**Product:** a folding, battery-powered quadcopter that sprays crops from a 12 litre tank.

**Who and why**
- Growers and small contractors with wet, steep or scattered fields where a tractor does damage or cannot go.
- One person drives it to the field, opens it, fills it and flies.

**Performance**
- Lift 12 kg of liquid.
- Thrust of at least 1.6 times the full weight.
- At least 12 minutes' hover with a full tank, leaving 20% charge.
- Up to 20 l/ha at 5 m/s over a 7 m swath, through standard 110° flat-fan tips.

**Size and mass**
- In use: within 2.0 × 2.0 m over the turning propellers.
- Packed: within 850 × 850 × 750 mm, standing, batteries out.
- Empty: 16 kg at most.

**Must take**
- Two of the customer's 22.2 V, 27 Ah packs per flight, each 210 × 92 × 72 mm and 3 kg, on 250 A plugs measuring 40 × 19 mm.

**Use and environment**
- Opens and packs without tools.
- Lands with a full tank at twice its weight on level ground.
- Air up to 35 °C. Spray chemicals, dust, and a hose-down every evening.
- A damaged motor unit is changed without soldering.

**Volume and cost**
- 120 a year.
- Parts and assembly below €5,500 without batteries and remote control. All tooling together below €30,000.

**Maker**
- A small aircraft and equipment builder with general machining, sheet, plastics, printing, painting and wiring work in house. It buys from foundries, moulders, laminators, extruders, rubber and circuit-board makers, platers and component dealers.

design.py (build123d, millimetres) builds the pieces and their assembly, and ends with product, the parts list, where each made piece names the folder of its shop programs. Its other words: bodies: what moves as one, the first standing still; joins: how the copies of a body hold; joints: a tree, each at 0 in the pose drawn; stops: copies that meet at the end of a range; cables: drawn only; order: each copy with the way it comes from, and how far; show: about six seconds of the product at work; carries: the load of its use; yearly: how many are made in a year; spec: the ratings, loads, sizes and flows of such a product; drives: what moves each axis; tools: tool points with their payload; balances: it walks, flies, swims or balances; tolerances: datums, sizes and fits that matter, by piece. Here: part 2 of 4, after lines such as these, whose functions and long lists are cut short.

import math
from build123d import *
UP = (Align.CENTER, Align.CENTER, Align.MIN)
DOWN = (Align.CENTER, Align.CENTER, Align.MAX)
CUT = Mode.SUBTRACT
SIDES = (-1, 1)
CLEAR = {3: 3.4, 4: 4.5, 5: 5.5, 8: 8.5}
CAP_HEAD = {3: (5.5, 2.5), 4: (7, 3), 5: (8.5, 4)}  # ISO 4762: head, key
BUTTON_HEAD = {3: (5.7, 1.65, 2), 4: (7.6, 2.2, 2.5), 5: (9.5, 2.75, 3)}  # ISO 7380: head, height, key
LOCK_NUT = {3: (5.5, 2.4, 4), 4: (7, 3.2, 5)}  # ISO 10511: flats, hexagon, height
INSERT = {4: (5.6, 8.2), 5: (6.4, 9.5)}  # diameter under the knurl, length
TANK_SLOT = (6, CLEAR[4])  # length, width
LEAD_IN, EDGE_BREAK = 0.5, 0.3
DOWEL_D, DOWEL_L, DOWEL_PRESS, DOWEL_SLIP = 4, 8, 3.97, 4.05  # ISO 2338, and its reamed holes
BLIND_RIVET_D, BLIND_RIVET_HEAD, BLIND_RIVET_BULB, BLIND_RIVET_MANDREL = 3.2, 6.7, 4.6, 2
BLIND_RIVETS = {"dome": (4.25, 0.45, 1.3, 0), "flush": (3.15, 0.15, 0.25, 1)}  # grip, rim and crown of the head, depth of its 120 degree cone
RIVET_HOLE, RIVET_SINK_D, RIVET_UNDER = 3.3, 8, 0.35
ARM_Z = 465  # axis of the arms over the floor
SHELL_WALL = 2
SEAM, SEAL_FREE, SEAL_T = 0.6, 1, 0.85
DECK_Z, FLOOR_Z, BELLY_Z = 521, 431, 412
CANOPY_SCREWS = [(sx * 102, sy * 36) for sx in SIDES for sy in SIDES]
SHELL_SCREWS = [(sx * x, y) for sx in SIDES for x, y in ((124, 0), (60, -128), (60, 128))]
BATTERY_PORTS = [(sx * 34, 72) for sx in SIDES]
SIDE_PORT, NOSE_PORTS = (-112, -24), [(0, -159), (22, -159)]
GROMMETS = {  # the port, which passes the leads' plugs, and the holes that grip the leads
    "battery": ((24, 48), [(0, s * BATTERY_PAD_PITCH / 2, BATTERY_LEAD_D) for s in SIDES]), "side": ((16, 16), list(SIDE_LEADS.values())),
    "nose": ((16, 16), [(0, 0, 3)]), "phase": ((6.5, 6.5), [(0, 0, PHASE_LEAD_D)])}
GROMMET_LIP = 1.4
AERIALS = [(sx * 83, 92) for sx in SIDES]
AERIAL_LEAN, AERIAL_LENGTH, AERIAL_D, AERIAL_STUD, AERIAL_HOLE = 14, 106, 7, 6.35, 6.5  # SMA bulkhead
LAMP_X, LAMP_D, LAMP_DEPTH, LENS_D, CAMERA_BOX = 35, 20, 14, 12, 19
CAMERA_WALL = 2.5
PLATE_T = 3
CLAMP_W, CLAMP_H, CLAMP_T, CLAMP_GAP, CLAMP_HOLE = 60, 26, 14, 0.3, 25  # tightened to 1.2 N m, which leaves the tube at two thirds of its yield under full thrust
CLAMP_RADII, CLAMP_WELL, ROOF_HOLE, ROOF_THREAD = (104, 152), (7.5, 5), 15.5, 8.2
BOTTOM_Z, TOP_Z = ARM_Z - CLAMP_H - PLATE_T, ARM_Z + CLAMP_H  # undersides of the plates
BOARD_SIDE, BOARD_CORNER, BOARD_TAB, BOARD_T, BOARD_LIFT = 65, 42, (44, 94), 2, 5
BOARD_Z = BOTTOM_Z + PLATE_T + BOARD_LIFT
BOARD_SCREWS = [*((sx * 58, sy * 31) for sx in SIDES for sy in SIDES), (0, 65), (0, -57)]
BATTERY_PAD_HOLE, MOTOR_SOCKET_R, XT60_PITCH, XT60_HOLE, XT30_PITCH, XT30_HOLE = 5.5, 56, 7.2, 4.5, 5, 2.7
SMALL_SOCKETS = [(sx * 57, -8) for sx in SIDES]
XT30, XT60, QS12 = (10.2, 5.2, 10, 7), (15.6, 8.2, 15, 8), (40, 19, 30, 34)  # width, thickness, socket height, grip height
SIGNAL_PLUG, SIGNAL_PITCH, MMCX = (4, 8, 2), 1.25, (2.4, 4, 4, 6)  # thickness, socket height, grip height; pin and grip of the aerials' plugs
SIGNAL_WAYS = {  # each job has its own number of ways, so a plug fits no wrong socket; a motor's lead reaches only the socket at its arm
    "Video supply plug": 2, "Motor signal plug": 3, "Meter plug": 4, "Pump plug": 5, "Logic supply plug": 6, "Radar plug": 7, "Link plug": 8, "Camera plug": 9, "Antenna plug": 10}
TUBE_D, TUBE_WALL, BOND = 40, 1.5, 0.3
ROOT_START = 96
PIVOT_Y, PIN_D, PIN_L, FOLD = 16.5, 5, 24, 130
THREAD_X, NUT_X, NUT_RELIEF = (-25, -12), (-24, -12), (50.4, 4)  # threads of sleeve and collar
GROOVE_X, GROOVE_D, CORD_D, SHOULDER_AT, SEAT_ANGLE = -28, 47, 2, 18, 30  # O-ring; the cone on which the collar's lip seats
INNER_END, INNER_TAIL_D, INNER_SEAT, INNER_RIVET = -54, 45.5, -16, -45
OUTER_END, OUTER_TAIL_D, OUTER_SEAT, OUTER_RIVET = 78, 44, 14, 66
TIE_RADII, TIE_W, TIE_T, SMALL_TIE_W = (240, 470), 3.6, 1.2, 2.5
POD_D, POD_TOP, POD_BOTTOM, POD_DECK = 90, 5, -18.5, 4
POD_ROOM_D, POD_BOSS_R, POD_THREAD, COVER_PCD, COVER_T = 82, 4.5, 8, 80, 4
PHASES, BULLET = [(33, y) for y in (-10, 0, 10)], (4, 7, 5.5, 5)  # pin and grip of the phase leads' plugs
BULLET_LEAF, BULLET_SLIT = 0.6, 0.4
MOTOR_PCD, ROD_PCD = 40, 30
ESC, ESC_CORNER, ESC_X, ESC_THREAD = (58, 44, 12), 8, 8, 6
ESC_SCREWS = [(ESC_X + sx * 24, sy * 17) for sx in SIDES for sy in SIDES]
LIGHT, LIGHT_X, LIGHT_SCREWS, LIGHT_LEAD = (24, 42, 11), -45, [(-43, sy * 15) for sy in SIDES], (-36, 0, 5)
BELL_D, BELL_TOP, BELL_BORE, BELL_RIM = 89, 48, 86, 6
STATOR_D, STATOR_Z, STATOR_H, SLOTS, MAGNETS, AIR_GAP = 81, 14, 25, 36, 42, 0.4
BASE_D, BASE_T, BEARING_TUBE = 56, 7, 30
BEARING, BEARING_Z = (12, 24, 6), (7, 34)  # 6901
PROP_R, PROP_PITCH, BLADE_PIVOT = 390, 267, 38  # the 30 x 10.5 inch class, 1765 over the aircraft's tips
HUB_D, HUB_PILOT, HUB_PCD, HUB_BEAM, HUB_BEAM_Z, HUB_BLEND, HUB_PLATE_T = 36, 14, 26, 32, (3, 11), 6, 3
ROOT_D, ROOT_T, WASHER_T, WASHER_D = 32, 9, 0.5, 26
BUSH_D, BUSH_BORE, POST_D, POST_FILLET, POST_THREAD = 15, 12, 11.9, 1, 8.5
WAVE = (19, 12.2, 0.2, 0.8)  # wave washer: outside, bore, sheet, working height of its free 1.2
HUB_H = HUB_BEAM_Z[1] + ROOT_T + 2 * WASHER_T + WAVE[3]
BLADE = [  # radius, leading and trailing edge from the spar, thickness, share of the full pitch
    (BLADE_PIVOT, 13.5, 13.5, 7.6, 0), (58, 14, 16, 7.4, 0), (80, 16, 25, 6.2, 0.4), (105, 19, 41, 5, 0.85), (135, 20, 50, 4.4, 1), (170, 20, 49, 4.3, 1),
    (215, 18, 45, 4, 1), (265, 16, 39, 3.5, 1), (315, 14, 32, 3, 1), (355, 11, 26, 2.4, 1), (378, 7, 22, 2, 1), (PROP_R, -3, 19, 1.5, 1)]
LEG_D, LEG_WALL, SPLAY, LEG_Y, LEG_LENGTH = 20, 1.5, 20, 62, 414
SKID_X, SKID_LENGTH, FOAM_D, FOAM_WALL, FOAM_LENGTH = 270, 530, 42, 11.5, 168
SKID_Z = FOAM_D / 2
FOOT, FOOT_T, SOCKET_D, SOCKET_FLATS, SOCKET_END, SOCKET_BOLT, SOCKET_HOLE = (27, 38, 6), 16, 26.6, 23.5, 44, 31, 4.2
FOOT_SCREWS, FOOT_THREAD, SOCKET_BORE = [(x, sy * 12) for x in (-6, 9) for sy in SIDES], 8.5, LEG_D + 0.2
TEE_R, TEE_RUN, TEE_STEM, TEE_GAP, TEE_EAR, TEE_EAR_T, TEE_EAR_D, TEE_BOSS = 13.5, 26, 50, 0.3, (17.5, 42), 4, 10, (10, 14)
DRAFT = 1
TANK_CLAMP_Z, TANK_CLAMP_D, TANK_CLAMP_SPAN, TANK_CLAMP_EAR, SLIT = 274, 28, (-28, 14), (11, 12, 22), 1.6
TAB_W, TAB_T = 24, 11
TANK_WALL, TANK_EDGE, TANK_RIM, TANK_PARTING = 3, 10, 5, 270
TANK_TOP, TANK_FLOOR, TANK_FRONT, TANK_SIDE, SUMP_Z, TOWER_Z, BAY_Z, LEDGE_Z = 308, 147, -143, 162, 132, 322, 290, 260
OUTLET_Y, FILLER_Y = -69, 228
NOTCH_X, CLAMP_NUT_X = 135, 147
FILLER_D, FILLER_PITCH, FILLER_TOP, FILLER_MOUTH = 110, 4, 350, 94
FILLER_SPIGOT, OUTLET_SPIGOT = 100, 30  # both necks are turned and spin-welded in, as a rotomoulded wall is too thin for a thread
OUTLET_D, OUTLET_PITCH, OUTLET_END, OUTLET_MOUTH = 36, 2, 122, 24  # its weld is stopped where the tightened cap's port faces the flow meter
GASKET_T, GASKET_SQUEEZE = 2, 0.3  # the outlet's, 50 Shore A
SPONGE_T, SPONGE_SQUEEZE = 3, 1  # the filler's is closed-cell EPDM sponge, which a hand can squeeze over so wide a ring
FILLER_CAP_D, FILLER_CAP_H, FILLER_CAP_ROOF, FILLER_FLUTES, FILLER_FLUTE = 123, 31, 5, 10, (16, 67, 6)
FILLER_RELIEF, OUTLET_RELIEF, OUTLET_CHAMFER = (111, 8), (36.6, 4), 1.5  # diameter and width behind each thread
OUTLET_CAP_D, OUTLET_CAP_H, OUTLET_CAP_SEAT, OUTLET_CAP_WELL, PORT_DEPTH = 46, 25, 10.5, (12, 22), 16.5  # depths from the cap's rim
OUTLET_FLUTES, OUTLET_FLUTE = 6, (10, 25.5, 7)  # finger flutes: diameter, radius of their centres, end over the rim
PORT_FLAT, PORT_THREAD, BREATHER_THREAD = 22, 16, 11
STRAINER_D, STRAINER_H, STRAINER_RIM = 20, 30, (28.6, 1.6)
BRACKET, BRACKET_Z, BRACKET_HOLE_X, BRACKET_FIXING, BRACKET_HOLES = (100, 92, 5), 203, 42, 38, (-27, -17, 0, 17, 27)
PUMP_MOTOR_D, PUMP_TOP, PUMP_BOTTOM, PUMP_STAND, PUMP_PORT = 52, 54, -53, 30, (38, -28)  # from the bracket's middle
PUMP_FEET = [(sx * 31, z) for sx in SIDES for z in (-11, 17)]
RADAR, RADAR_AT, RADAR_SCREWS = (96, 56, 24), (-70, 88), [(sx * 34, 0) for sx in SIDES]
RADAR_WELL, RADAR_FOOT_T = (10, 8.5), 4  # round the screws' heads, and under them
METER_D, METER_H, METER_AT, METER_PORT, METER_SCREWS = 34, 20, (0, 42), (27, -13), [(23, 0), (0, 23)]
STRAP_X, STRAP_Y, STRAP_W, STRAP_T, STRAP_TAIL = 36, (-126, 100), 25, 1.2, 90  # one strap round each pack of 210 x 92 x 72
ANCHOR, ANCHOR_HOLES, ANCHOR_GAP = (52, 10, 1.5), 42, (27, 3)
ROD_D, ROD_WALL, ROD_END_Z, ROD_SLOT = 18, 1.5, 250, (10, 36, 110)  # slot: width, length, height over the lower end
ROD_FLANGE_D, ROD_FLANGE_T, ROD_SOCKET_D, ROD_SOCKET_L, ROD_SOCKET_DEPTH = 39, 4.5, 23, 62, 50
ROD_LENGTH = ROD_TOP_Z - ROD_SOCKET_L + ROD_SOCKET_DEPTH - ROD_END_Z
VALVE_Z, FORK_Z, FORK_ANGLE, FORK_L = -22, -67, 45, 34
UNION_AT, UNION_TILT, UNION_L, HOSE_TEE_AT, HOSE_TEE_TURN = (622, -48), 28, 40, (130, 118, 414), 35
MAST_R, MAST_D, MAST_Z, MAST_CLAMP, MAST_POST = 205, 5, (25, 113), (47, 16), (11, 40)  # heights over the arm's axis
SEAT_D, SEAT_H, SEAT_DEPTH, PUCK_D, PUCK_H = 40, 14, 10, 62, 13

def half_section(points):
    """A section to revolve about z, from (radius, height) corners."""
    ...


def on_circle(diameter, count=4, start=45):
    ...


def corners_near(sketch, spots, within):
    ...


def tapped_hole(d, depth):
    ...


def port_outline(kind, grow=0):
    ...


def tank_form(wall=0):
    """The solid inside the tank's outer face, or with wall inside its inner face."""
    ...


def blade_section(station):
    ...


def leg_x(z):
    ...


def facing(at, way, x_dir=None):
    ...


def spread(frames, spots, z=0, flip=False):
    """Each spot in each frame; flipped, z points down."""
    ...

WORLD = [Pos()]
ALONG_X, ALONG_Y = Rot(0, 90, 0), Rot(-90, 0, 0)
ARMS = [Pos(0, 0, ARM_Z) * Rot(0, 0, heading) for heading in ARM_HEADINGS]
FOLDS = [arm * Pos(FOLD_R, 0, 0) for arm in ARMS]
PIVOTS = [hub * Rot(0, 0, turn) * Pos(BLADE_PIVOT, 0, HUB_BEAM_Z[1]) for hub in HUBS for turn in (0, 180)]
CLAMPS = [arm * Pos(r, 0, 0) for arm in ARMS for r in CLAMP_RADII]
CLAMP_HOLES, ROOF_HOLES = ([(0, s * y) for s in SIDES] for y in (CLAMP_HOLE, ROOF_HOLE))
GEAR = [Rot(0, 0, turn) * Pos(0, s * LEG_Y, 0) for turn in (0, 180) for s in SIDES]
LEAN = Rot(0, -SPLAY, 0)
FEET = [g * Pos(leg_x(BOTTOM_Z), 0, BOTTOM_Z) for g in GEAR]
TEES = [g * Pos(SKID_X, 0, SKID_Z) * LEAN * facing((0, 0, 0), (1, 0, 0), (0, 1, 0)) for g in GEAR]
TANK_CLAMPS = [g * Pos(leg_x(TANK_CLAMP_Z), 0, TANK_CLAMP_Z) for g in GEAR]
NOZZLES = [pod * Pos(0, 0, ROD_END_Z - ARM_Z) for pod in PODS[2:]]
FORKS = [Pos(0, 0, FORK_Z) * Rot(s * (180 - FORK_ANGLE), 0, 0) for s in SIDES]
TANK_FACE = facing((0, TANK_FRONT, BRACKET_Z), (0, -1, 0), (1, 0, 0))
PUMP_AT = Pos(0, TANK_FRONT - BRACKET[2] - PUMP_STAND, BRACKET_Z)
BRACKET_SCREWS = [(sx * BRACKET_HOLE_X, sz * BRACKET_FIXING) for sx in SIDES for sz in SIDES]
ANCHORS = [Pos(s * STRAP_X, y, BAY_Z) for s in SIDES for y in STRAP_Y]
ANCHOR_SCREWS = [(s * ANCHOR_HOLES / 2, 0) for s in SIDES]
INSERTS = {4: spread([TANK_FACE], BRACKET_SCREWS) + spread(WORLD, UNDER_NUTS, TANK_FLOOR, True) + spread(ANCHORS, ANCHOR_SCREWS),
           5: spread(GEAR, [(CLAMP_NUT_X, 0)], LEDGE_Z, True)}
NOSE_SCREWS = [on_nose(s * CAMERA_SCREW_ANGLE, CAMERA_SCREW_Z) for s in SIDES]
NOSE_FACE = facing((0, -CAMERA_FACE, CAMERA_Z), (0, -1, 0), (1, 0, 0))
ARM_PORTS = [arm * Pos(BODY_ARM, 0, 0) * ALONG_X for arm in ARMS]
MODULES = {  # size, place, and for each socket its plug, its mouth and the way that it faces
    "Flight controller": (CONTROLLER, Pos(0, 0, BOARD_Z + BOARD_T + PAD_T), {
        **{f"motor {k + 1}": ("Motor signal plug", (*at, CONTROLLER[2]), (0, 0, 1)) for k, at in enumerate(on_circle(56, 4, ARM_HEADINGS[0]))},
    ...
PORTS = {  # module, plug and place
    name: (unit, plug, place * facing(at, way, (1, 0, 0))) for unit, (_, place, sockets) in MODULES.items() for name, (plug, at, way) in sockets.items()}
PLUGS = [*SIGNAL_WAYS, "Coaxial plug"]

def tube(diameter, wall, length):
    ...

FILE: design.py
# ======== Propellers
def hub_plan():
    with BuildSketch() as plan:
        Circle(HUB_D / 2)
        SlotCenterToCenter(2 * BLADE_PIVOT, HUB_BEAM)
        root = math.sqrt(HUB_D ** 2 - HUB_BEAM ** 2) / 2
        fillet(corners_near(plan, [(sx * root, sy * HUB_BEAM / 2) for sx in SIDES for sy in SIDES], 0.1), HUB_BLEND)
    return plan.sketch


def make_hub():
    with BuildPart() as hub:
        Cylinder(HUB_D / 2, HUB_H, align=UP)
        extrude(Pos(0, 0, HUB_BEAM_Z[0]) * hub_plan(), amount=HUB_BEAM_Z[1] - HUB_BEAM_Z[0])
        with Locations(Rot(180, 0, 0)):
            CounterSinkHole(HUB_PILOT / 2, HUB_PILOT / 2 + LEAD_IN, HUB_H + 1, 90)
        with Locations(*on_circle(HUB_PCD)):
            Cylinder(CLEAR[4] / 2, HUB_H, align=UP, mode=CUT)
        with Locations(*((s * BLADE_PIVOT, 0, HUB_H) for s in SIDES)):  # the blades swing on these posts, and the plate ties their tops
            Cylinder(POST_D / 2, HUB_H - HUB_BEAM_Z[1], align=DOWN)
        fillet(hub.edges(Select.LAST).filter_by(GeomType.CIRCLE).group_by(Axis.Z)[0], POST_FILLET)
        with Locations(*((s * BLADE_PIVOT, 0, HUB_H) for s in SIDES)):
            tapped_hole(5, POST_THREAD)
    return hub.part


def make_hub_plate():
    with BuildPart() as plate:
        with BuildSketch():
            add(hub_plan())
            Circle(HUB_PILOT / 2, mode=CUT)
            with Locations(*on_circle(HUB_PCD)):
                Circle(CLEAR[4] / 2, mode=CUT)
            with Locations(*((s * BLADE_PIVOT, 0) for s in SIDES)):
                Circle(CLEAR[5] / 2, mode=CUT)
        extrude(amount=HUB_PLATE_T)
    return plate.part


def make_blade_washer():
    return ring(WASHER_D, BUSH_BORE + 2 * POST_FILLET, WASHER_T)


def make_blade_bush():
    with BuildPart() as bush:
        Cylinder(BUSH_D / 2, ROOT_T)
        Cylinder(BUSH_BORE / 2, ROOT_T, mode=CUT)
        chamfer(bush.edges().filter_by(GeomType.CIRCLE).group_by(SortBy.RADIUS)[0], LEAD_IN)
    return bush.part


def make_anticlockwise_blade():
    lean = ROOT_T / 2 * math.tan(math.radians(2 * DRAFT))
    with BuildPart() as blade:
        add(Solid.make_loft([blade_section(station) for station in BLADE]))
        revolve(half_section([(0, -ROOT_T / 2), (ROOT_D / 2 - lean, -ROOT_T / 2), (ROOT_D / 2, 0), (ROOT_D / 2 - lean, ROOT_T / 2), (0, ROOT_T / 2)]), Axis.Z)
        Cylinder(BUSH_D / 2, 2 * ROOT_T, mode=CUT)
    return blade.part


def make_clockwise_blade():
    with BuildPart() as blade:
        add(make_anticlockwise_blade())
        mirror(about=Plane.XZ, mode=Mode.REPLACE)
    return blade.part


# ======== Landing gear
def socket_neck():
    with BuildSketch() as neck:
        Circle(SOCKET_D / 2)
        Rectangle(SOCKET_FLATS, SOCKET_D + 2, mode=Mode.INTERSECT)
    return neck.sketch


def make_leg_socket():
    """z runs up the leg; the slanted face through the origin bears on the bottom plate."""
    plate = Rot(0, SPLAY, 0)
    with BuildPart() as socket:
        with BuildSketch(Plane.XY.offset(-FOOT_T)):
            RectangleRounded(*FOOT)
        extrude(amount=2 * FOOT_T)
        split(bisect_by=Plane(plate), keep=Keep.BOTTOM)
        extrude(Pos(0, 0, -SOCKET_END) * socket_neck(), amount=SOCKET_END - FOOT_T, dir=(0, 0, 1))
        with Locations(Pos(0, 0, -SOCKET_END) * Rot(180, 0, 0)):
            CounterSinkHole(SOCKET_BORE / 2, LEG_D / 2 + LEAD_IN, SOCKET_END - FOOT_T, 90)
        with Locations(Pos(0, 0, -SOCKET_BOLT) * ALONG_X):
            Cylinder(SOCKET_HOLE / 2, 2 * SOCKET_D, mode=CUT)
        with Locations(*spread([plate], FOOT_SCREWS)):
            tapped_hole(4, FOOT_THREAD)
    return socket.part


def make_leg():
    with BuildPart() as leg:
        add(tube(LEG_D, LEG_WALL, LEG_LENGTH))
        with Locations(Pos(0, 0, LEG_LENGTH + FOOT_T - SOCKET_BOLT) * ALONG_X):
            Cylinder(SOCKET_HOLE / 2, 2 * LEG_D, mode=CUT)
    return leg.part


def make_skid():
    with BuildPart() as skid:
        add(tube(LEG_D, LEG_WALL, SKID_LENGTH))
        chamfer(skid.edges().filter_by(GeomType.CIRCLE), EDGE_BREAK)  # its ends lie open to the hand
        with Locations(*(Pos(0, 0, SKID_LENGTH / 2 + s * LEG_Y) * ALONG_X for s in SIDES)):
            Cylinder(CLEAR[4] / 2, 2 * LEG_D, mode=CUT)
    return skid.part


def make_skid_sleeve():
    return tube(FOAM_D, FOAM_WALL, FOAM_LENGTH)


def tee_room(past=0):
    """The skid along x and the leg along y."""
    skid = Solid.make_cylinder(LEG_D / 2, 2 * (TEE_RUN + 2 + past), Plane.YZ.offset(-TEE_RUN - 2 - past))
    return skid.fuse(Solid.make_cylinder(LEG_D / 2, TEE_STEM + past, Plane((0, 4, 0), z_dir=(0, 1, 0))))


def make_tee_half():
    with BuildPart() as tee:
        Cylinder(TEE_R, 2 * TEE_RUN + 2, rotation=(0, 90, 0))
        with Locations(Pos(0, 3, 0) * ALONG_Y):
            Cylinder(TEE_R - 0.3, TEE_STEM, align=UP)
        with BuildSketch(Plane.XY.offset(TEE_GAP)):
            with Locations((0, (TEE_STEM - 2 * TEE_R) / 2)):
                Rectangle(2 * TEE_RUN, TEE_STEM + 2 * TEE_R)
        extrude(amount=2 * TEE_R, taper=2 * DRAFT, mode=Mode.INTERSECT)
        with BuildSketch(Plane.XY.offset(TEE_GAP)):
            with Locations((0, TEE_EAR[1])):
                SlotCenterToCenter(2 * TEE_EAR[0], TEE_EAR_D)
        extrude(amount=TEE_EAR_T, taper=2 * DRAFT)
        with Locations((0, 0, LEG_D / 2)):
            Cone(TEE_BOSS[0] / 2 + 0.2, TEE_BOSS[0] / 2, TEE_BOSS[1] - LEG_D / 2, align=UP)
        add(tee_room(), mode=CUT)
        Cylinder(CLEAR[4] / 2, 4 * TEE_R, mode=CUT)
        with Locations(*((s * TEE_EAR[0], TEE_EAR[1]) for s in SIDES)):
            Cylinder(CLEAR[3] / 2, 4 * TEE_R, mode=CUT)
    return tee.part


TANK_CLAMP_BOLT = LEAN * Pos(TANK_CLAMP_D / 2 + TANK_CLAMP_EAR[0] / 2 - 1.5, 0, sum(TANK_CLAMP_SPAN) / 2 + 2) * ALONG_Y


def make_tank_clamp():
    low, high = TANK_CLAMP_SPAN
    nut_x, tab_top = CLAMP_NUT_X - leg_x(TANK_CLAMP_Z), LEDGE_Z - TANK_CLAMP_Z
    with BuildPart() as clamp:
        with Locations(LEAN * Pos(0, 0, low)):
            Cylinder(TANK_CLAMP_D / 2, high - low, align=UP)
        chamfer(clamp.edges().filter_by(GeomType.CIRCLE), 1)
        with BuildSketch(Plane.XY.offset(tab_top - TAB_T)):
            with Locations((nut_x + 4.5, 0)):
                Circle(TAB_W / 2)
                Rectangle(-nut_x, TAB_W, align=(Align.MIN, Align.CENTER))
        extrude(amount=TAB_T)
        with BuildSketch(Plane(TANK_CLAMP_BOLT)):
            with Locations((-2, 0)):
                RectangleRounded(TANK_CLAMP_EAR[0] + 4, TANK_CLAMP_EAR[2], 4)
        extrude(amount=TANK_CLAMP_EAR[1] / 2, both=True)
        with Locations(LEAN):
            Cylinder(LEG_D / 2, 90, mode=CUT)
            Box(TANK_CLAMP_D, SLIT, 90, align=(Align.MIN, Align.CENTER, Align.CENTER), mode=CUT)
        with Locations(TANK_CLAMP_BOLT):
            Cylinder(CLEAR[4] / 2, 40, mode=CUT)
        with Locations((nut_x, 0, tab_top)):
            Cylinder(CLEAR[5] / 2, 30, mode=CUT)
    return clamp.part


# ======== Tank and spray gear
def make_tank():
    with BuildPart() as tank:
        add(tank_form())
        add(tank_form(TANK_WALL), mode=CUT)
        with Locations((0, FILLER_Y, TOWER_Z)):
            Cylinder(FILLER_SPIGOT / 2, 10, mode=CUT)
        with Locations((0, OUTLET_Y, SUMP_Z)):
            Cylinder(OUTLET_SPIGOT / 2, 10, mode=CUT)
    return tank.part


FILLER_NECK = (FILLER_D, FILLER_TOP - TOWER_Z, FILLER_SPIGOT, FILLER_PITCH, FILLER_MOUTH)
OUTLET_NECK = (OUTLET_D, SUMP_Z - OUTLET_END, OUTLET_SPIGOT, OUTLET_PITCH, OUTLET_MOUTH)


def neck_section(diameter, height, spigot, pitch, bore):
    """A threaded neck that stands on the tank's wall at z = 0, its spigot in the wall."""
    r, edge = diameter / 2, pitch / 2
    return [(spigot / 2 - LEAD_IN, -TANK_WALL), (spigot / 2, LEAD_IN - TANK_WALL), (spigot / 2, 0), (r - edge, 0), (r, edge), (r, height - edge), (r - edge, height),
            (bore / 2, height), (bore / 2, -TANK_WALL)]


def make_filler_neck():
    with BuildPart() as neck:
        revolve(half_section(neck_section(*FILLER_NECK)), Axis.Z)
    return neck.part


def make_outlet_neck():
    with BuildPart() as neck:
        revolve(half_section(neck_section(*OUTLET_NECK)), Axis.Z)
    return neck.part


# Both caps stand on their rim, at z = 0, and are drawn as (radius, height).
FILLER_SEAT = FILLER_CAP_H - FILLER_CAP_ROOF
FILLER_OUTSIDE = [(FILLER_CAP_D / 2 - 1, 0), (FILLER_CAP_D / 2, 1), (FILLER_CAP_D / 2, FILLER_CAP_H - 2), (FILLER_CAP_D / 2 - 2, FILLER_CAP_H), (0, FILLER_CAP_H)]
FILLER_THREAD, OUTLET_THREAD = FILLER_SEAT - FILLER_RELIEF[1], OUTLET_CAP_SEAT - OUTLET_RELIEF[1]
FILLER_INSIDE = [(0, FILLER_SEAT), (FILLER_RELIEF[0] / 2, FILLER_SEAT), (FILLER_RELIEF[0] / 2, FILLER_THREAD), (FILLER_D / 2, FILLER_THREAD), (FILLER_D / 2, 0)]
OUTLET_OUTSIDE = [(OUTLET_CAP_D / 2 - LEAD_IN, 0), (OUTLET_CAP_D / 2, LEAD_IN), (OUTLET_CAP_D / 2, OUTLET_CAP_H - OUTLET_CHAMFER),
                  (OUTLET_CAP_D / 2 - OUTLET_CHAMFER, OUTLET_CAP_H), (0, OUTLET_CAP_H)]
OUTLET_INSIDE = [(0, OUTLET_CAP_WELL[1]), (OUTLET_CAP_WELL[0] / 2, OUTLET_CAP_WELL[1]), (OUTLET_CAP_WELL[0] / 2, OUTLET_CAP_SEAT), (OUTLET_RELIEF[0] / 2, OUTLET_CAP_SEAT),
                 (OUTLET_RELIEF[0] / 2, OUTLET_THREAD), (OUTLET_D / 2, OUTLET_THREAD), (OUTLET_D / 2, 0)]
ROD_SOCKET_OUTSIDE = [(ROD_FLANGE_D / 2, 0), (ROD_FLANGE_D / 2, ROD_FLANGE_T), (ROD_SOCKET_D / 2, ROD_FLANGE_T), (ROD_SOCKET_D / 2, ROD_SOCKET_L - 1), (ROD_SOCKET_D / 2 - 1, ROD_SOCKET_L)]
ROD_SOCKET_INSIDE = [(ROD_D / 2 + BOND / 2 + LEAD_IN, ROD_SOCKET_L), (ROD_D / 2 + BOND / 2, ROD_SOCKET_L - LEAD_IN), (ROD_D / 2 + BOND / 2, ROD_SOCKET_L - ROD_SOCKET_DEPTH),
                     (ROD_D / 2 - ROD_WALL, ROD_SOCKET_L - ROD_SOCKET_DEPTH), (ROD_D / 2 - ROD_WALL, 0)]
SEAT_OUTSIDE = [(0, 0), (SEAT_D / 2, 0), (SEAT_D / 2, 2), (9, 3), (4.5, SEAT_H)]


def make_filler_cap():
    with BuildPart() as cap:
        revolve(half_section(FILLER_OUTSIDE + FILLER_INSIDE), Axis.Z)
        with PolarLocations(FILLER_FLUTE[1], FILLER_FLUTES):
            with Locations((0, 0, FILLER_FLUTE[2])):
                Cylinder(FILLER_FLUTE[0] / 2, FILLER_CAP_H, align=UP, mode=CUT)
        Cylinder(CLEAR[8] / 2, 3 * FILLER_CAP_H, mode=CUT)  # for the breather
    return cap.part


def make_outlet_cap():
    with BuildPart() as cap:
        revolve(half_section(OUTLET_OUTSIDE + OUTLET_INSIDE), Axis.Z)
        with Locations(Pos(0, 0, PORT_DEPTH) * Rot(90, 0, 0)):
            Cylinder(8 / 2, OUTLET_CAP_D, align=UP, mode=CUT)  # tapped M8 for the hose fitting
        split(bisect_by=Plane.XZ.offset(PORT_FLAT), keep=Keep.BOTTOM)  # the fitting's seal bears on this flat
        with PolarLocations(OUTLET_FLUTE[1], OUTLET_FLUTES):
            with Locations((0, 0, OUTLET_FLUTE[2])):
                Cylinder(OUTLET_FLUTE[0] / 2, OUTLET_CAP_H, align=UP, mode=CUT)
    return cap.part


def ring(outside, bore, thickness):
    return tube(outside, (outside - bore) / 2, thickness)


def make_filler_gasket():
    return ring(FILLER_D, FILLER_MOUTH, SPONGE_T)


def make_outlet_gasket():
    return ring(OUTLET_D, STRAINER_RIM[0] + 0.4, GASKET_T)


def make_pump_bracket():
    with BuildPart() as bracket:
        with BuildSketch():
            RectangleRounded(*BRACKET[:2], 5)
            with Locations(*((s * BRACKET_HOLE_X, z) for s in SIDES for z in BRACKET_HOLES)):
                Circle(CLEAR[4] / 2, mode=CUT)
            with Locations(*(Pos(x, z) * Rot(0, 0, math.degrees(math.atan2(z, x))) for x, z in BRACKET_SCREWS)):  # each points to the middle, as the tank shrinks
                SlotOverall(*TANK_SLOT, mode=CUT)
            with Locations(*PUMP_FEET):
                Circle(4 / 2, mode=CUT)  # tapped M4
        extrude(amount=BRACKET[2])
    return bracket.part


def make_rod_socket():
    with BuildPart() as socket:
        revolve(half_section(ROD_SOCKET_OUTSIDE + ROD_SOCKET_INSIDE), Axis.Z)
        with Locations(*on_circle(ROD_PCD)):
            Cylinder(CLEAR[3] / 2, ROD_FLANGE_T, align=UP, mode=CUT)
    return socket.part


def make_drop_rod():
    width, length, height = ROD_SLOT
    with BuildPart() as rod:
        add(tube(ROD_D, ROD_WALL, ROD_LENGTH))
        with BuildSketch(Plane.YZ):  # the hose enters here and runs on inside
            with Locations((0, height)):
                SlotOverall(length, width, rotation=90)
        extrude(amount=-ROD_D, mode=CUT)
    return rod.part


MAST_BOLT = Pos(0, -MAST_CLAMP[0] / 2 - 4, 0)


def make_mast_clamp():
    diameter, width = MAST_CLAMP
    with BuildPart() as clamp:
        Cylinder(diameter / 2, width, rotation=(0, 90, 0))
        chamfer(clamp.edges().filter_by(GeomType.CIRCLE), 1)
        Cone(MAST_POST[0] / 2 + 2, MAST_POST[0] / 2, MAST_POST[1], align=UP)
        with Locations(MAST_BOLT * Pos(0, 2, 0)):
            Box(width - 4, 14, 10)
        Cylinder(TUBE_D / 2, 2 * width, rotation=(0, 90, 0), mode=CUT)
        with Locations(MAST_BOLT):
            Box(2 * width, 24, SLIT, mode=CUT)
            Cylinder(CLEAR[3] / 2, 12, mode=CUT)
        with Locations((0, 0, MAST_Z[0])):
            Cylinder(MAST_D / 2 + BOND, MAST_POST[1], align=UP, mode=CUT)
    return clamp.part


def make_mast():
    with BuildPart() as mast:
        Cylinder(MAST_D / 2, MAST_Z[1] - MAST_Z[0], align=UP)
    return mast.part


def make_antenna_seat():
    with BuildPart() as seat:
        revolve(half_section([*SEAT_OUTSIDE, (0, SEAT_H)]), Axis.Z)
        with Locations((0, 0, SEAT_H)):
            Cylinder(MAST_D / 2 + BOND / 2, SEAT_DEPTH, align=DOWN, mode=CUT)
    return seat.part


# ======== Bought: standard parts
def screw_shank(d, length, key, key_z):
    Cylinder(d / 2, length - 0.12 * d, align=DOWN)
    with Locations((0, 0, -length)):
        Cone(0.38 * d, d / 2, 0.12 * d, align=UP)
    with BuildSketch(Plane.XY.offset(key_z)) as socket:
        RegularPolygon(key / 2, 6, major_radius=False)
    extrude(socket.sketch, amount=d, mode=CUT)


def make_cap_screw(d, length):
    head, key = CAP_HEAD[d]
    with BuildPart() as screw:
        revolve(half_section([(0, 0), (head / 2, 0), (head / 2, 0.9 * d), (head / 2 - 0.1 * d, d), (0, d)]), Axis.Z)
        screw_shank(d, length, key, 0.45 * d)
    return screw.part


def make_button_screw(d, length):
    head, height, key = BUTTON_HEAD[d]
    with BuildPart() as screw:
        revolve(half_section([(0, 0), (head / 2, 0), (head / 2, 0.15 * height), (0.42 * head, 0.55 * height), (0.24 * head, height), (0, height)]), Axis.Z)
        screw_shank(d, length, key, 0.35 * height)
    return screw.part


def make_tapping_screw():
    with BuildPart() as screw:
        revolve(half_section([(0, -9.5), (0.3, -9.5), (1.45, -7.2), (1.45, 0), (2.75, 0), (2.75, 1.4), (1.8, 2.4), (0, 2.4)]), Axis.Z)
    return screw.part


def make_wave_washer():
    outside, bore, sheet, height = WAVE
    rise = (height - sheet) / 2
    rims = [Edge.make_spline([(x, y, rise + rise * math.cos(math.radians(30 * k))) for k, (x, y) in enumerate(on_circle(d, 36, 0))], periodic=True) for d in (bore, outside)]
    with BuildPart() as washer:
        extrude(Face.make_surface_from_curves(*rims), amount=sheet, dir=(0, 0, 1))
    return washer.part


def make_fold_pin():
    with BuildPart() as pin:
        Cylinder(PIN_D / 2 + 0.02, PIN_L)  # sprung in from 5.5
        chamfer(pin.edges().filter_by(GeomType.CIRCLE), LEAD_IN)
        Cylinder(PIN_D / 2 - 1, PIN_L, mode=CUT)
        Box(PIN_D, 0.6, PIN_L, align=(Align.MIN, Align.CENTER, Align.CENTER), mode=CUT)  # the slot lies in the line of the load
    return pin.part


def make_collar_ring():
    with BuildPart() as cord:
        Torus((GROOVE_D + CORD_D) / 2, CORD_D / 2)
    return cord.part


def make_blind_rivet_body(kind):
    grip, rim, crown, sink = BLIND_RIVETS[kind]
    bore, tail = BLIND_RIVET_MANDREL / 2, -grip - BLIND_RIVET_D
    with BuildPart() as body:
        with BuildSketch(Plane.XZ):
            with BuildLine():
                Polyline((BLIND_RIVET_HEAD / 2, rim), (BLIND_RIVET_HEAD / 2, 0), (BLIND_RIVET_D / 2, -sink), (BLIND_RIVET_D / 2, -grip))
                Spline((BLIND_RIVET_D / 2, -grip), (BLIND_RIVET_BULB / 2, -grip - 0.4 * BLIND_RIVET_D), (0.54 * BLIND_RIVET_D, tail), tangents=((1, 0), (-0.2, -1)))  # swollen by the mandrel
                Polyline((0.54 * BLIND_RIVET_D, tail), (bore, tail), (bore, crown))
                ThreePointArc((bore, crown), (0.32 * BLIND_RIVET_HEAD, rim + 0.72 * (crown - rim)), (BLIND_RIVET_HEAD / 2, rim))
            make_face()
        revolve(axis=Axis.Z)
    return body.part


def make_dowel():
    with BuildPart() as dowel:
        Cylinder(DOWEL_D / 2, DOWEL_L, align=UP)
        chamfer(dowel.edges().filter_by(GeomType.CIRCLE), DOWEL_D / 10)
    return dowel.part


def make_blind_rivet_mandrel(kind):
    grip, _, crown, _ = BLIND_RIVETS[kind]
    top, tail = 0.3 * crown, -grip - BLIND_RIVET_D
    with BuildPart() as mandrel:
        with Locations((0, 0, (top + tail) / 2)):
            Cylinder(BLIND_RIVET_MANDREL / 2, top - tail)  # broken off inside the head
        with Locations((0, 0, tail - 0.2 * BLIND_RIVET_D)):
            Cylinder(0.46 * BLIND_RIVET_D, 0.4 * BLIND_RIVET_D)
        fillet(mandrel.edges().group_by(Axis.Z)[0], 0.25 * BLIND_RIVET_D)
    return mandrel.part


def hexagon(flats, height, bore):
    with BuildPart() as part:
        with BuildSketch():
            RegularPolygon(flats / 2, 6, major_radius=False)
            Circle(bore / 2, mode=CUT)
        extrude(amount=height)
    return part.part


def make_lock_nut(d):
    flats, body, height = LOCK_NUT[d]
    with BuildPart() as nut:
        add(hexagon(flats, body, d))
        add(ring(flats - 0.4, d, height))
    return nut.part


def make_insert(d):
    """Its knurl, which stands 0.35 proud and melts its way in, is left out."""
    diameter, length = INSERT[d]
    with BuildPart() as insert:
        Cylinder(diameter / 2, length, align=DOWN)
        Cylinder(d / 2, length, align=DOWN, mode=CUT)
    return insert.part


def make_strap_anchor():
    (length, width, sheet), (span, rise) = ANCHOR, ANCHOR_GAP
    with BuildPart() as anchor:
        with BuildSketch():
            SlotOverall(length, width)
            with Locations(*ANCHOR_SCREWS):
                SlotOverall(*TANK_SLOT, mode=CUT)
        extrude(amount=sheet)
        Box(span + 2 * sheet, width, rise + sheet, align=UP)
        fillet(anchor.edges().filter_by(Axis.Y).group_by(Axis.Z)[-1], sheet)
        Box(span, width, rise, align=UP, mode=CUT)
    return anchor.part


STRAP_TOP = ANCHOR_GAP[1] + ANCHOR[2] + STRAP_T


def make_battery_strap():
    """A loop through two anchors, closed by the overlap of its ends."""
    span = STRAP_Y[1] - STRAP_Y[0] + ANCHOR[1]
    with BuildPart() as strap:
        with BuildSketch(Plane.YZ):
            with Locations((0, STRAP_TOP / 2)):
                SlotCenterToCenter(span, STRAP_TOP)
                SlotCenterToCenter(span, STRAP_TOP - 2 * STRAP_T, mode=CUT)
            with Locations((0, STRAP_TOP)):
                Rectangle(STRAP_TAIL, STRAP_T, align=(Align.MAX, Align.MIN))
        extrude(amount=STRAP_W / 2, both=True)
    return strap.part


def make_grommet(kind, panel):
    """The slit by which a split one goes round its leads is closed, and left out"""
    with BuildPart() as grommet:
        extrude(port_outline(kind, 1.5), amount=GROMMET_LIP, taper=20)
        extrude(port_outline(kind), amount=-panel)
        extrude(Pos(0, 0, -panel) * port_outline(kind, 0.7), amount=GROMMET_LIP, dir=(0, 0, -1))
        chamfer(grommet.faces().sort_by(Axis.Z)[0].edges(), 0.7)
        for x, y, d in GROMMETS[kind][1]:
            with Locations((x, y)):
                Cylinder(d / 2, 4 * panel, mode=CUT)
    return grommet.part


HOSE_D = 8
HOSE_UNDER = -TUBE_D / 2 - HOSE_D / 2 - 0.3


def cable_tie(first, second, under, width):
    """Drawn tight round two things of these diameters that lie along x, the second at the height under."""
    with BuildPart() as tie:
        for grow, mode in ((TIE_T, Mode.ADD), (0, CUT)):
            big, small = first / 2 + grow, second / 2 + grow
            sine = (big - small) / -under
            cosine = math.sqrt(1 - sine ** 2)
            with BuildSketch(Plane.YZ):
                with BuildLine():
                    ThreePointArc((big * cosine, -big * sine), (0, big), (-big * cosine, -big * sine))
                    ThreePointArc((small * cosine, under - small * sine), (0, under - small), (-small * cosine, under - small * sine))
                    for s in SIDES:
                        Line((s * big * cosine, -big * sine), (s * small * cosine, under - small * sine))
                make_face()
            extrude(amount=width / 2, both=True, mode=mode)
        with Locations((width / 2, 0, under - second / 2 - 0.5)):
            Box(width + 1, 6, 5, align=(Align.MAX, Align.CENTER, Align.MAX))
    return tie.part


# ======== Bought: motors
def make_motor_base():
    _, seat, width = BEARING
    top = BEARING_Z[1] + width
    with BuildPart() as base:
        revolve(half_section([(seat / 2, POD_TOP), (BASE_D / 2, POD_TOP), (BASE_D / 2, POD_TOP + BASE_T), (BEARING_TUBE / 2, POD_TOP + BASE_T), (BEARING_TUBE / 2, top), (seat / 2, top),
                              (seat / 2, BEARING_Z[1]), (seat / 2 - 1.5, BEARING_Z[1]), (seat / 2 - 1.5, BEARING_Z[0] + width), (seat / 2, BEARING_Z[0] + width)]), Axis.Z)
        with Locations(*spread(WORLD, on_circle(MOTOR_PCD), POD_TOP)):
            Cylinder(2, BASE_T, align=UP, mode=CUT)
    return base.part


def make_motor_stator():
    with BuildPart() as stator:
        with BuildSketch(Plane.XY.offset(STATOR_Z)):
            Circle(30.5)
            with PolarLocations(STATOR_D / 2 - 6.1, SLOTS):
                Rectangle(12, 2.6)
            with PolarLocations(22.5, 6):
                Circle(4.5, mode=CUT)
            Circle(BEARING_TUBE / 2, mode=CUT)
        extrude(amount=STATOR_H)
        with Locations((0, 0, STATOR_Z + STATOR_H / 2)):
            with PolarLocations(35, SLOTS):
                Box(8, 4.8, STATOR_H + 6)  # coils
    return stator.part

def make_motor_bell():
    r, shaft, boss = BELL_D / 2, BEARING[0] / 2, BELL_TOP - 7
    with BuildPart() as bell:
        revolve(half_section([(0, POD_TOP + 0.5), (shaft + 1.5, POD_TOP + 0.5), (shaft + 1.5, BEARING_Z[0]), (shaft, BEARING_Z[0]), (shaft, boss - 1), (shaft + 1.5, boss - 1), (shaft + 1.5, boss),
                              (18, boss), (20, BELL_TOP - 3), (r - 4, BELL_TOP - 3), (BELL_BORE / 2, boss), (BELL_BORE / 2, BELL_RIM), (r, BELL_RIM), (r, boss), (r - 0.8, BELL_TOP - 2),
                              (r - 3, BELL_TOP), (HUB_PILOT / 2 - 0.03, BELL_TOP), (HUB_PILOT / 2 - 0.03, BELL_TOP + 2.5), (HUB_PILOT / 2 - 0.5, BELL_TOP + 3), (0, BELL_TOP + 3)]), Axis.Z)
        with Locations(*spread(WORLD, on_circle(HUB_PCD), boss)):
            Cylinder(2, BELL_TOP - boss, align=UP, mode=CUT)
    return bell.part


def make_motor_magnets():
    with BuildPart() as magnets:
        with BuildSketch(Plane.XY.offset(STATOR_Z)):
            Circle(BELL_BORE / 2)
            Circle(STATOR_D / 2 + AIR_GAP, mode=CUT)
            with PolarLocations(STATOR_D / 2 + AIR_GAP, MAGNETS):
                Rectangle(3, 1, mode=CUT)
        extrude(amount=STATOR_H)
    return magnets.part


def make_bearing_outer():
    return ring(BEARING[1], 15.9, BEARING[2])


def make_bearing_inner():
    return ring(15.8, BEARING[0], BEARING[2])


def module(size, corner=4, edge=1):
    with BuildPart() as case:
        with BuildSketch():
            RectangleRounded(*size[:2], corner)
        extrude(amount=size[2])
        chamfer(case.faces().sort_by(Axis.Z)[-1].edges(), edge)
    return case.part


def make_speed_controller():
    """Potted in an aluminium tray, which is screwed to the pod's cover on thermal paste."""
    with BuildPart() as controller:
        add(module(ESC, ESC_CORNER))
        with Locations(*((x - ESC_X, y) for x, y in ESC_SCREWS)):
            Cylinder(3 / 2, ESC_THREAD, align=UP, mode=CUT)
        with Locations(*((x - ESC_X, y, ESC[2]) for x, y in PHASES)):
            Cylinder(BULLET[0] / 2, BULLET[1], align=DOWN, mode=CUT)
    return controller.part


def round_plug(pin, depth, grip, height, tight=0.03):
    with BuildPart() as plug:
        Cylinder(grip / 2, height, align=UP)
        Cylinder((pin + tight) / 2, depth - LEAD_IN, align=DOWN)
        chamfer(plug.edges().sort_by(Axis.Z)[0], 0.3)
    return plug.part


def make_phase_plug():
    """Its pin is hollow and slit into springy leaves."""
    pin, depth, *_ = BULLET
    with BuildPart() as plug:
        add(round_plug(*BULLET))
        Cylinder(pin / 2 - BULLET_LEAF, depth, align=DOWN, mode=CUT)
        Box(2 * pin, BULLET_SLIT, depth, align=DOWN, mode=CUT)
    return plug.part


def make_position_light():
    with BuildPart() as light:
        add(module(LIGHT, 6, 3))
        with Locations(*((x - LIGHT_X, y, LIGHT[2]) for x, y in LIGHT_SCREWS)):
            CounterBoreHole(CLEAR[3] / 2, 3.1, 5.5)
    return light.part


# ======== Bought: electrics
def make_socket(size):
    width, thick, height, _ = size
    with BuildPart() as socket:
        with BuildSketch() as outline:
            Rectangle(width, thick)
            chamfer(outline.vertices().group_by(Axis.X)[-1], thick / 3)  # keyed
        extrude(amount=height)
        with Locations((-thick / 8, 0, height)):
            Box(width - 2 - thick / 4, thick - 2, height / 2, align=DOWN, mode=CUT)
    return socket.part


def make_plug(size, tight=0.03):
    width, thick, height, grip = size
    with BuildPart() as plug:
        with BuildSketch() as outline:
            Rectangle(width, thick)
            chamfer(outline.vertices().group_by(Axis.X)[-1], thick / 3)
        extrude(amount=grip)
        with Locations((-thick / 8, 0, 0)):
            Box(width - 2 - thick / 4, thick - 2 + tight, height / 2, align=DOWN)
    return plug.part


def make_signal_plug(name, tight=0.03):
    return make_plug(((SIGNAL_WAYS[name] + 2) * SIGNAL_PITCH, *SIGNAL_PLUG), tight) if name in SIGNAL_WAYS else round_plug(*MMCX, tight)


def make_avionics(name):
    size, _, sockets = MODULES[name]
    with BuildPart() as case:
        add(module(size))
        add([facing(at, way, (1, 0, 0)) * make_signal_plug(plug, 0) for plug, at, way in sockets.values()], mode=CUT)
    return case.part


def make_lamp():
    with BuildPart() as lamp:
        revolve(half_section([(0, 0), (LAMP_D / 2, 0), (LAMP_D / 2, LAMP_DEPTH), (LAMP_D / 2 - 1, LAMP_DEPTH), (3.5, LAMP_DEPTH - 6), (2.5, LAMP_DEPTH - 3.5), (0, LAMP_DEPTH - 3)]), Axis.Z)
    return lamp.part


def make_camera():
    with BuildPart() as camera:
        Box(CAMERA_BOX, CAMERA_BOX - 3, 10, align=DOWN)
        Cylinder(LENS_D / 2, CAMERA_WALL + 1, align=UP)
        with Locations((0, 0, CAMERA_WALL + 7)):
            Sphere(7, mode=CUT)
    return camera.part


def make_aerial():
    with BuildPart() as aerial:
        Cylinder(AERIAL_STUD / 2, 8, align=DOWN)
        Cylinder(4.5, 9, align=UP)
        with Locations((0, 0, 10)):
            Sphere(4.8)
        with Locations(Pos(0, 0, 10) * Rot(0, AERIAL_LEAN, 0)):
            Cone(AERIAL_D / 2 + 0.5, AERIAL_D / 2 - 0.3, AERIAL_LENGTH + 3, align=UP)
        fillet(aerial.edges().sort_by(Axis.Z)[-1], 2)
    return aerial.part


def make_satellite_antenna():
    with BuildPart() as puck:
        Cylinder(PUCK_D / 2, PUCK_H, align=UP)
        fillet(puck.edges().filter_by(GeomType.CIRCLE), 4.5)
    return puck.part


def make_radar():
    with BuildPart() as radar:
        add(module(RADAR, 12, 8))
        for slot, floor in ((TANK_SLOT, 0), (RADAR_WELL, RADAR_FOOT_T)):
            with BuildSketch(Plane.XY.offset(floor)):
                with Locations(*RADAR_SCREWS):
                    SlotOverall(*slot)
            extrude(amount=RADAR[2], mode=CUT)
    return radar.part


# ======== Bought: spray gear
PUMP_FOOT_T, PUMP_SPLIT, WAY = 4, -21, 5.5


def pump_motor():
    r = PUMP_MOTOR_D / 2
    with BuildPart() as motor:
        revolve(half_section([(0, 10), (r + 1, 10), (r + 1, 15), (r, 16), (r, PUMP_TOP - 3), (r - 3, PUMP_TOP), (0, PUMP_TOP)]), Axis.Z)
        with BuildSketch(Plane.XY.offset(PUMP_SPLIT)):
            with Locations((0, 1.5)):
                RectangleRounded(48, 51, 8)
        extrude(amount=10 - PUMP_SPLIT)
        with BuildSketch(Plane.XZ.offset(-PUMP_STAND)):
            with Locations((0, 3)):
                RectangleRounded(74, 42, 5)
            with Locations(*PUMP_FEET):
                Circle(CLEAR[4] / 2, mode=CUT)
        extrude(amount=PUMP_FOOT_T)
        with Locations(*((s * 17, -19, 8) for s in SIDES)):
            Cylinder(4, 12, align=UP)
        with Locations((0, 0, 18)):
            Cylinder(r - 2, 30, align=UP, mode=CUT)
        with Locations((0, 0, PUMP_SPLIT)):
            Cylinder(15, 25, align=UP, mode=CUT)
            Cylinder(4.03, 72, align=UP, mode=CUT)
    return motor.part


def make_pump_rotor():
    with BuildPart() as rotor:
        with Locations((0, 0, -14)):
            Cylinder(4, 64.9, align=UP)
        with Locations((0, 0, 18.1)):
            Cylinder(20, 26, align=UP)
        with Locations((1.5, 0, -16)):
            Cylinder(11, 8, align=UP)  # eccentric
    return rotor.part


def pump_head():
    reach, port_z = PUMP_PORT
    with BuildPart() as head:
        with BuildSketch(Plane.XY.offset(PUMP_BOTTOM)):
            RectangleRounded(43, 46, 4)
            with Locations(*((s * 14, -23) for s in SIDES)):
                Rectangle(3, 4, mode=CUT)
        extrude(amount=PUMP_SPLIT - PUMP_BOTTOM)
        with BuildSketch(Plane.XZ.offset(24)) as lid:  # diaphragm cover
            Polygon((-21, 7), (-19, -20), (-8, -36), (8, -36), (19, -20), (21, 7), align=None)
            fillet(lid.vertices(), 6)
        extrude(amount=8)
        with Locations((0, -22, -29)):
            Box(16, 6, 12)
        with BuildSketch(Plane.XZ.offset(32)):
            with Locations(*((s * 6.5, -14) for s in SIDES)):
                SlotOverall(28, 9, rotation=90)
            with Locations((0, -31), *((s * 15.5, z) for s in SIDES for z in (1, -16))):
                Circle(2.8)
        extrude(amount=2.5)
        with Locations(Pos(0, 0, port_z) * ALONG_X):
            Cylinder(6, 2 * reach)
            Cylinder(WAY / 2, 2 * reach, mode=CUT)
    return head.part


def make_pump_body():
    with BuildPart() as body:
        add(pump_motor())
        add(pump_head())
        with Locations(Pos(0, 0, PUMP_SPLIT + 2) * ALONG_Y):
            Cylinder(1, PUMP_STAND, align=UP, mode=CUT)  # breather of the crank case
    return body.part


def make_flow_meter():
    reach, port_z = METER_PORT
    with BuildPart() as meter:
        Cylinder(METER_D / 2, METER_H, align=DOWN)
        chamfer(meter.faces().sort_by(Axis.Z)[0].edges(), 2)
        for turn in (0, 90):
            with BuildSketch():
                SlotCenterPoint((9, 0), (18 + 5, 0), 10, rotation=turn)
            extrude(amount=-3)
        for mode, d in ((Mode.ADD, 11), (CUT, WAY)):
            with Locations(Pos(0, 0, port_z) * Rot(90, 0, 0), Pos(0, 0, port_z) * Rot(0, -90, 0)):
                Cylinder(d / 2, reach, align=UP, mode=mode)
        with Locations((0, 0, port_z)):
            Cylinder(11, 8, mode=CUT)
        with BuildSketch():
            with Locations(*METER_SCREWS):
                SlotOverall(*TANK_SLOT, rotation=-45)  # in line with each other
        extrude(amount=-4, mode=CUT)
    return meter.part


def make_hose_fitting():
    with BuildPart() as fitting:
        revolve(half_section([(2.5, -PORT_THREAD), (4, -PORT_THREAD), (4, 4), (5, 4), (5, 6), (6, 6), (6, 14), (5, 15), (2.5, 15)]), Axis.Z)
        add(hexagon(12, 4, 7))
    return fitting.part


def make_breather():
    with BuildPart() as vent:
        revolve(half_section([(1.5, -BREATHER_THREAD), (4, -BREATHER_THREAD), (4, 2), (1.5, 2)]), Axis.Z)
        add(hexagon(14, 2.5, 3))
    return vent.part


def make_strainer():
    """The cage that carries the mesh; the mesh over its windows is left out."""
    r, (rim_d, rim_t) = STRAINER_D / 2, STRAINER_RIM
    with BuildPart() as cage:
        revolve(half_section([(r - 1.5, 0), (rim_d / 2, 0), (rim_d / 2, rim_t), (r, rim_t), (r, STRAINER_H), (0, STRAINER_H), (0, STRAINER_H - 1.5), (r - 1.5, STRAINER_H - 1.5)]), Axis.Z)
        with Locations((0, 0, 4)):
            with PolarLocations(r, 6):
                Box(6, 6.5, STRAINER_H - 7, align=UP, mode=CUT)
    return cage.part


def make_hose_union():
    end = UNION_L / 2
    half = [(5.5, 3), (7, 5), (7, end - 6), (6, end - 6), (6, end - 3), (7.5, end - 3), (7.5, end), (HOSE_D / 2, end)]
    with BuildPart() as union:
        revolve(half_section(half + [(r, -z) for r, z in half[::-1]]), Axis.Z)
    return union.part


def make_hose_tee():
    with BuildPart() as tee:
        for mode, d in ((Mode.ADD, 14), (CUT, HOSE_D + 0.5)):
            Cylinder(d / 2, UNION_L, rotation=(0, 90, 0), mode=mode)
            Cylinder(d / 2 - 0.2, UNION_L / 2, align=DOWN, mode=mode)
    return tee.part


NOZZLE_BOLT = Pos(-15, 0, 6.5) * ALONG_Y


def make_nozzle_body():
    with BuildPart() as body:
        revolve(half_section([(0, FORK_Z - 6), (9, FORK_Z - 6), (10, FORK_Z), (14, FORK_Z + 2), (15.5, FORK_Z + 6), (15.5, FORK_Z + 16), (9, FORK_Z + 22), (9, -12), (11, -8), (11, 12),
                              (ROD_D / 2, 12), (ROD_D / 2, 0), (7, 0), (7, 14), (HOSE_D / 2, 14), (HOSE_D / 2, 0), (0, 0)]), Axis.Z)
        with Locations(NOZZLE_BOLT * Pos(1, 0, 0)):  # pinch lugs
            Box(10, 9, 8)
        with Locations(NOZZLE_BOLT):
            Box(16, 12, SLIT, mode=CUT)
            Cylinder(CLEAR[3] / 2, 10, mode=CUT)
        with Locations(Pos(0, 0, VALVE_Z) * ALONG_X):  # anti-drip valve
            Cylinder(8.5, 20, align=UP)
        with BuildSketch(Plane.YZ.offset(14)):
            with Locations((0, VALVE_Z)):
                Circle(16)
                with PolarLocations(17.5, 8):
                    Circle(3, mode=CUT)
        extrude(amount=15)
        with Locations(*FORKS):
            Cylinder(8, FORK_L, align=UP)
        with Locations(*FORKS):
            Cylinder(2, FORK_L, align=UP, mode=CUT)
        with Locations((0, 0, FORK_Z - 2.5)):
            Cylinder(1.8, 15 - FORK_Z, align=UP, mode=CUT)
    return body.part


def make_nozzle_cap():
    with BuildPart() as cap:
        revolve(half_section([(8, -11), (13, -11), (14, -9), (14, 2), (10, 8), (5, 8), (5, 2), (8, 2)]), Axis.Z)
        with PolarLocations(15.5, 2):
            Box(6, 4, 12, align=DOWN)
        with Locations((0, 0, 1)):
            with PolarLocations(13.5, 8, 22.5):
                Cylinder(1.6, 10, align=DOWN)
    return cap.part


def make_nozzle_tip():
    with BuildPart() as tip:
        revolve(half_section([(1.5, 0), (7.5, 0), (7.5, 2), (4.9, 2), (4.9, 12), (3.5, 13.5), (0.6, 13.5), (0.6, 11), (1.5, 10)]), Axis.Z)
        with Locations((0, 0, 13.5)):
            Box(12, 1.6, 3, mode=CUT)
    return tip.part


# ======== Where each copy stands
def each(frames, *inner):
    return [frame * place for frame in frames for place in inner]


FLIP = Rot(180, 0, 0)
SKIDS = [Rot(0, 0, turn) * Pos(SKID_X, 0, SKID_Z) * LEAN * ALONG_Y for turn in (0, 180)]
LEGS = each(FEET, LEAN)
TEE_EARS = [(s * TEE_EAR[0], TEE_EAR[1]) for s in SIDES]
FILLER_AT = Pos(0, FILLER_Y, FILLER_TOP + SPONGE_T - SPONGE_SQUEEZE - FILLER_SEAT)
OUTLET_AT = Pos(0, OUTLET_Y, OUTLET_END - GASKET_T + GASKET_SQUEEZE + OUTLET_CAP_SEAT) * FLIP
STRAPS = [Pos(s * STRAP_X, sum(STRAP_Y) / 2, BAY_Z) for s in SIDES]
COVER_Z = POD_BOTTOM - COVER_T
BOARD_TOP = BOARD_Z + BOARD_T
PLATE_TOP = BOTTOM_Z + PLATE_T
MOTOR_SOCKETS = [arm * Pos(MOTOR_SOCKET_R, 0, BOARD_TOP - ARM_Z) * Rot(0, 0, -90) for arm in ARMS]
SIDE_SOCKETS = [Pos(x, y, BOARD_TOP) * Rot(0, 0, -90) for x, y in SMALL_SOCKETS]
BATTERY_PLUGS = [facing((s * 72, 40, BAY_Z + QS12[1] / 2), (0, 1, 0), (s, 0, 0)) for s in SIDES]
UNIONS = each(ARMS[2:], Pos(UNION_AT[0], 0, UNION_AT[1]) * Rot(0, 90 + UNION_TILT, 0))
HOSE_TEE = Pos(*HOSE_TEE_AT) * Rot(0, 0, HOSE_TEE_TURN)
MAST_AT = ARMS[0] * Pos(MAST_R, 0, 0)
PUCK_Z = MAST_Z[1] + SEAT_H - SEAT_DEPTH
CLAMP_UP, CLAMP_DOWN = (facing((0, 0, 0), (1, 0, 0), (0, s, 0)) for s in (1, -1))
OUTLET_PORT = OUTLET_AT * Pos(0, -PORT_FLAT, PORT_DEPTH) * Rot(90, 0, 0)
RIVETS, FLUSH_RIVETS = (each(FOLDS, *(turn * Pos(x, 0, z) for turn in (Pos(), FLIP))) for x, z in ((INNER_RIVET, INNER_TAIL_D / 2), (OUTER_RIVET, OUTER_TAIL_D / 2 - RIVET_UNDER)))
STOP_RINGS = each(FOLDS, Pos(OUTER_END, 0, 0) * ALONG_X)
BLADE_ROOTS = each(PIVOTS, Pos(0, 0, WASHER_T + ROOT_T / 2))
VENT_PORT = FILLER_AT * Pos(0, 0, FILLER_CAP_H)
UP_LEG = (math.tan(math.radians(SPLAY)), 0, 1)
TIPS = each(each(NOZZLES, *FORKS), Pos(0, 0, FORK_L))

AT = {
    "Tank": WORLD,
    "Small insert": INSERTS[4],
    "Large insert": INSERTS[5],
    "Strap anchor": ANCHORS,
    "Anchor screw": spread(ANCHORS, ANCHOR_SCREWS, ANCHOR[2]),
    "Battery strap": STRAPS,
    "Filler neck": [Pos(0, FILLER_Y, TOWER_Z)],
    "Filler gasket": [Pos(0, FILLER_Y, FILLER_TOP)],
    "Filler cap": [FILLER_AT],
    "Breather": [VENT_PORT * Pos(0, 0, SEAL_T)],
    "Breather nut": [FILLER_AT * Pos(0, 0, FILLER_SEAT) * FLIP],
    "Outlet neck": [Pos(0, OUTLET_Y, SUMP_Z) * FLIP],
    "Outlet gasket": [Pos(0, OUTLET_Y, OUTLET_END) * FLIP],
    "Outlet cap": [OUTLET_AT],
    "Strainer": [OUTLET_AT * Pos(0, 0, OUTLET_CAP_SEAT) * FLIP],
    "Port seal": [VENT_PORT, OUTLET_PORT],
    "Hose fitting": [OUTLET_PORT * Pos(0, 0, SEAL_T)],
    "Pump bracket": [TANK_FACE],
    "Bracket screw": spread([TANK_FACE], BRACKET_SCREWS, BRACKET[2]),
    "Pump body": [PUMP_AT],
    "Pump rotor": [PUMP_AT],
    "Pump screw": spread([TANK_FACE], PUMP_FEET, BRACKET[2] + PUMP_FOOT_T),
    "Height radar": [Pos(*RADAR_AT, TANK_FLOOR) * FLIP],
    "Radar screw": spread([Pos(*RADAR_AT)], RADAR_SCREWS, TANK_FLOOR - RADAR_FOOT_T, True),
    "Flow meter": [Pos(*METER_AT, TANK_FLOOR)],
    "Meter screw": spread([Pos(*METER_AT)], METER_SCREWS, TANK_FLOOR - 3, True),
    "Tank clamp": TANK_CLAMPS,
    "Tank screw": each(INSERTS[5], Pos(0, 0, TAB_T)),
    "Pinch screw": each(TANK_CLAMPS, TANK_CLAMP_BOLT * Pos(0, 0, TANK_CLAMP_EAR[1] / 2)),
    "Pinch nut": each(TANK_CLAMPS, TANK_CLAMP_BOLT * FLIP * Pos(0, 0, TANK_CLAMP_EAR[1] / 2)),
    "Leg": each(LEGS, Pos(0, 0, -FOOT_T - LEG_LENGTH)),
    "Leg socket": LEGS,
    "Socket screw": each(LEGS, Pos(SOCKET_FLATS / 2, 0, -SOCKET_BOLT) * ALONG_X),
    "Socket nut": each(LEGS, Pos(-SOCKET_FLATS / 2, 0, -SOCKET_BOLT) * ALONG_X * FLIP),
    "Skid": each(SKIDS, Pos(0, 0, -SKID_LENGTH / 2)),
    "Tee half": each(TEES, Pos(), Rot(0, 180, 0)),
    "Tee bolt": spread(TEES, [(0, 0)], TEE_BOSS[1]),
    "Tee bolt nut": spread(TEES, [(0, 0)], -TEE_BOSS[1], True),
    "Tee screw": spread(TEES, TEE_EARS, TEE_GAP + TEE_EAR_T),
    "Tee nut": spread(TEES, TEE_EARS, -TEE_GAP - TEE_EAR_T, True),
    "Skid sleeve": each(SKIDS, *(turn * Pos(0, 0, SKID_LENGTH / 2 - FOAM_LENGTH) for turn in (Pos(), FLIP))),
    "Bottom plate": [Pos(0, 0, BOTTOM_Z)],
    "Foot screw": spread(FEET, FOOT_SCREWS, PLATE_T),
    "Root saddle": each(CLAMPS, CLAMP_DOWN),
    "Saddle screw": spread(CLAMPS, CLAMP_HOLES, BOTTOM_Z - ARM_Z, True),
    "Root dowel": spread(ARMS, [(CLAMP_RADII[0], 0)], -CLAMP_H),
    "Root cap": each(CLAMPS, CLAMP_UP),
    "Top plate": [Pos(0, 0, TOP_Z)],
    "Clamp screw": spread(CLAMPS, CLAMP_HOLES, CLAMP_H - CLAMP_WELL[1]),
    "Roof screw": spread(CLAMPS, ROOF_HOLES, CLAMP_H + PLATE_T),
    "Lower shell": WORLD,
    "Shell spacer": spread(WORLD, SHELL_SCREWS, BOTTOM_Z, True),
    "Shell seal": spread(WORLD, SHELL_SCREWS, FLOOR_Z, True),
    "Shell screw": spread(WORLD, SHELL_SCREWS, FLOOR_Z - SEAL_T, True),
    "Battery grommet": spread(WORLD, BATTERY_PORTS, BELLY_Z, True),
    "Side grommet": spread(WORLD, [SIDE_PORT], FLOOR_Z, True),
    "Nose grommet": spread(WORLD, NOSE_PORTS, FLOOR_Z, True),
    "Leg boot": spread(GEAR, [(leg_x(BOTTOM_Z), 0)], FLOOR_Z + SHELL_WALL),
    "Nose seal": WORLD,
    "Tail seal": WORLD,
    "Flank seal": [Pos(), Rot(0, 0, 180)],
    "Battery plate grommet": spread(WORLD, BATTERY_PORTS, PLATE_TOP),
    "Side plate grommet": spread(WORLD, [SIDE_PORT], PLATE_TOP),
    "Camera housing": WORLD,
    "Lamp": spread([NOSE_FACE], [(s * LAMP_X, 0) for s in SIDES], -LAMP_DEPTH),
    "Camera": [NOSE_FACE * Pos(0, 0, -CAMERA_WALL)],
    "Nose screw": each(NOSE_SCREWS, FLIP * Pos(0, 0, SHELL_WALL + 0.03)),
    "Board standoff": spread(WORLD, BOARD_SCREWS, PLATE_TOP),
    "Distribution board": [Pos(0, 0, BOARD_Z)],
    "Board screw": spread(WORLD, BOARD_SCREWS, BOARD_TOP),
    "Motor socket": MOTOR_SOCKETS,
    "Motor plug": each(MOTOR_SOCKETS, Pos(0, 0, XT60[2])),
    "Side socket": SIDE_SOCKETS,
    "Side plug": each(SIDE_SOCKETS, Pos(0, 0, XT30[2])),
    "Battery plug": BATTERY_PLUGS,
    "Damping pad": [Pos(0, 0, BOARD_TOP)],
    **{name: [place] for name, (_, place, _) in MODULES.items()},
    **{name: [place for _, plug, place in PORTS.values() if plug == name] for name in PLUGS},
    "Canopy standoff": spread(WORLD, CANOPY_SCREWS, TOP_Z + PLATE_T),
    "Standoff screw": spread(WORLD, CANOPY_SCREWS, TOP_Z, True),
    "Canopy": WORLD,
    "Canopy seal": spread(WORLD, CANOPY_SCREWS, DECK_Z),
    "Canopy screw": spread(WORLD, CANOPY_SCREWS, DECK_Z + SEAL_T),
    "Aerial seal": spread(WORLD, AERIALS, DECK_Z),
    "Aerial": [Pos(x, y, DECK_Z + SEAL_T) * Rot(0, 0, 180 * (x < 0)) for x, y in AERIALS],
    "Aerial nut": spread(WORLD, AERIALS, DECK_Z - SHELL_WALL, True),
    "Root tube": each(ARMS, Pos(ROOT_START, 0, 0) * ALONG_X),
    "Root ring": ARM_PORTS,
    "Inner sleeve": FOLDS,
    "Sleeve rivet": RIVETS,
    "Rivet mandrel": RIVETS,
    "Collar ring": each(FOLDS, Pos((GROOVE_X + THREAD_X[0]) / 2, 0, 0) * ALONG_X),
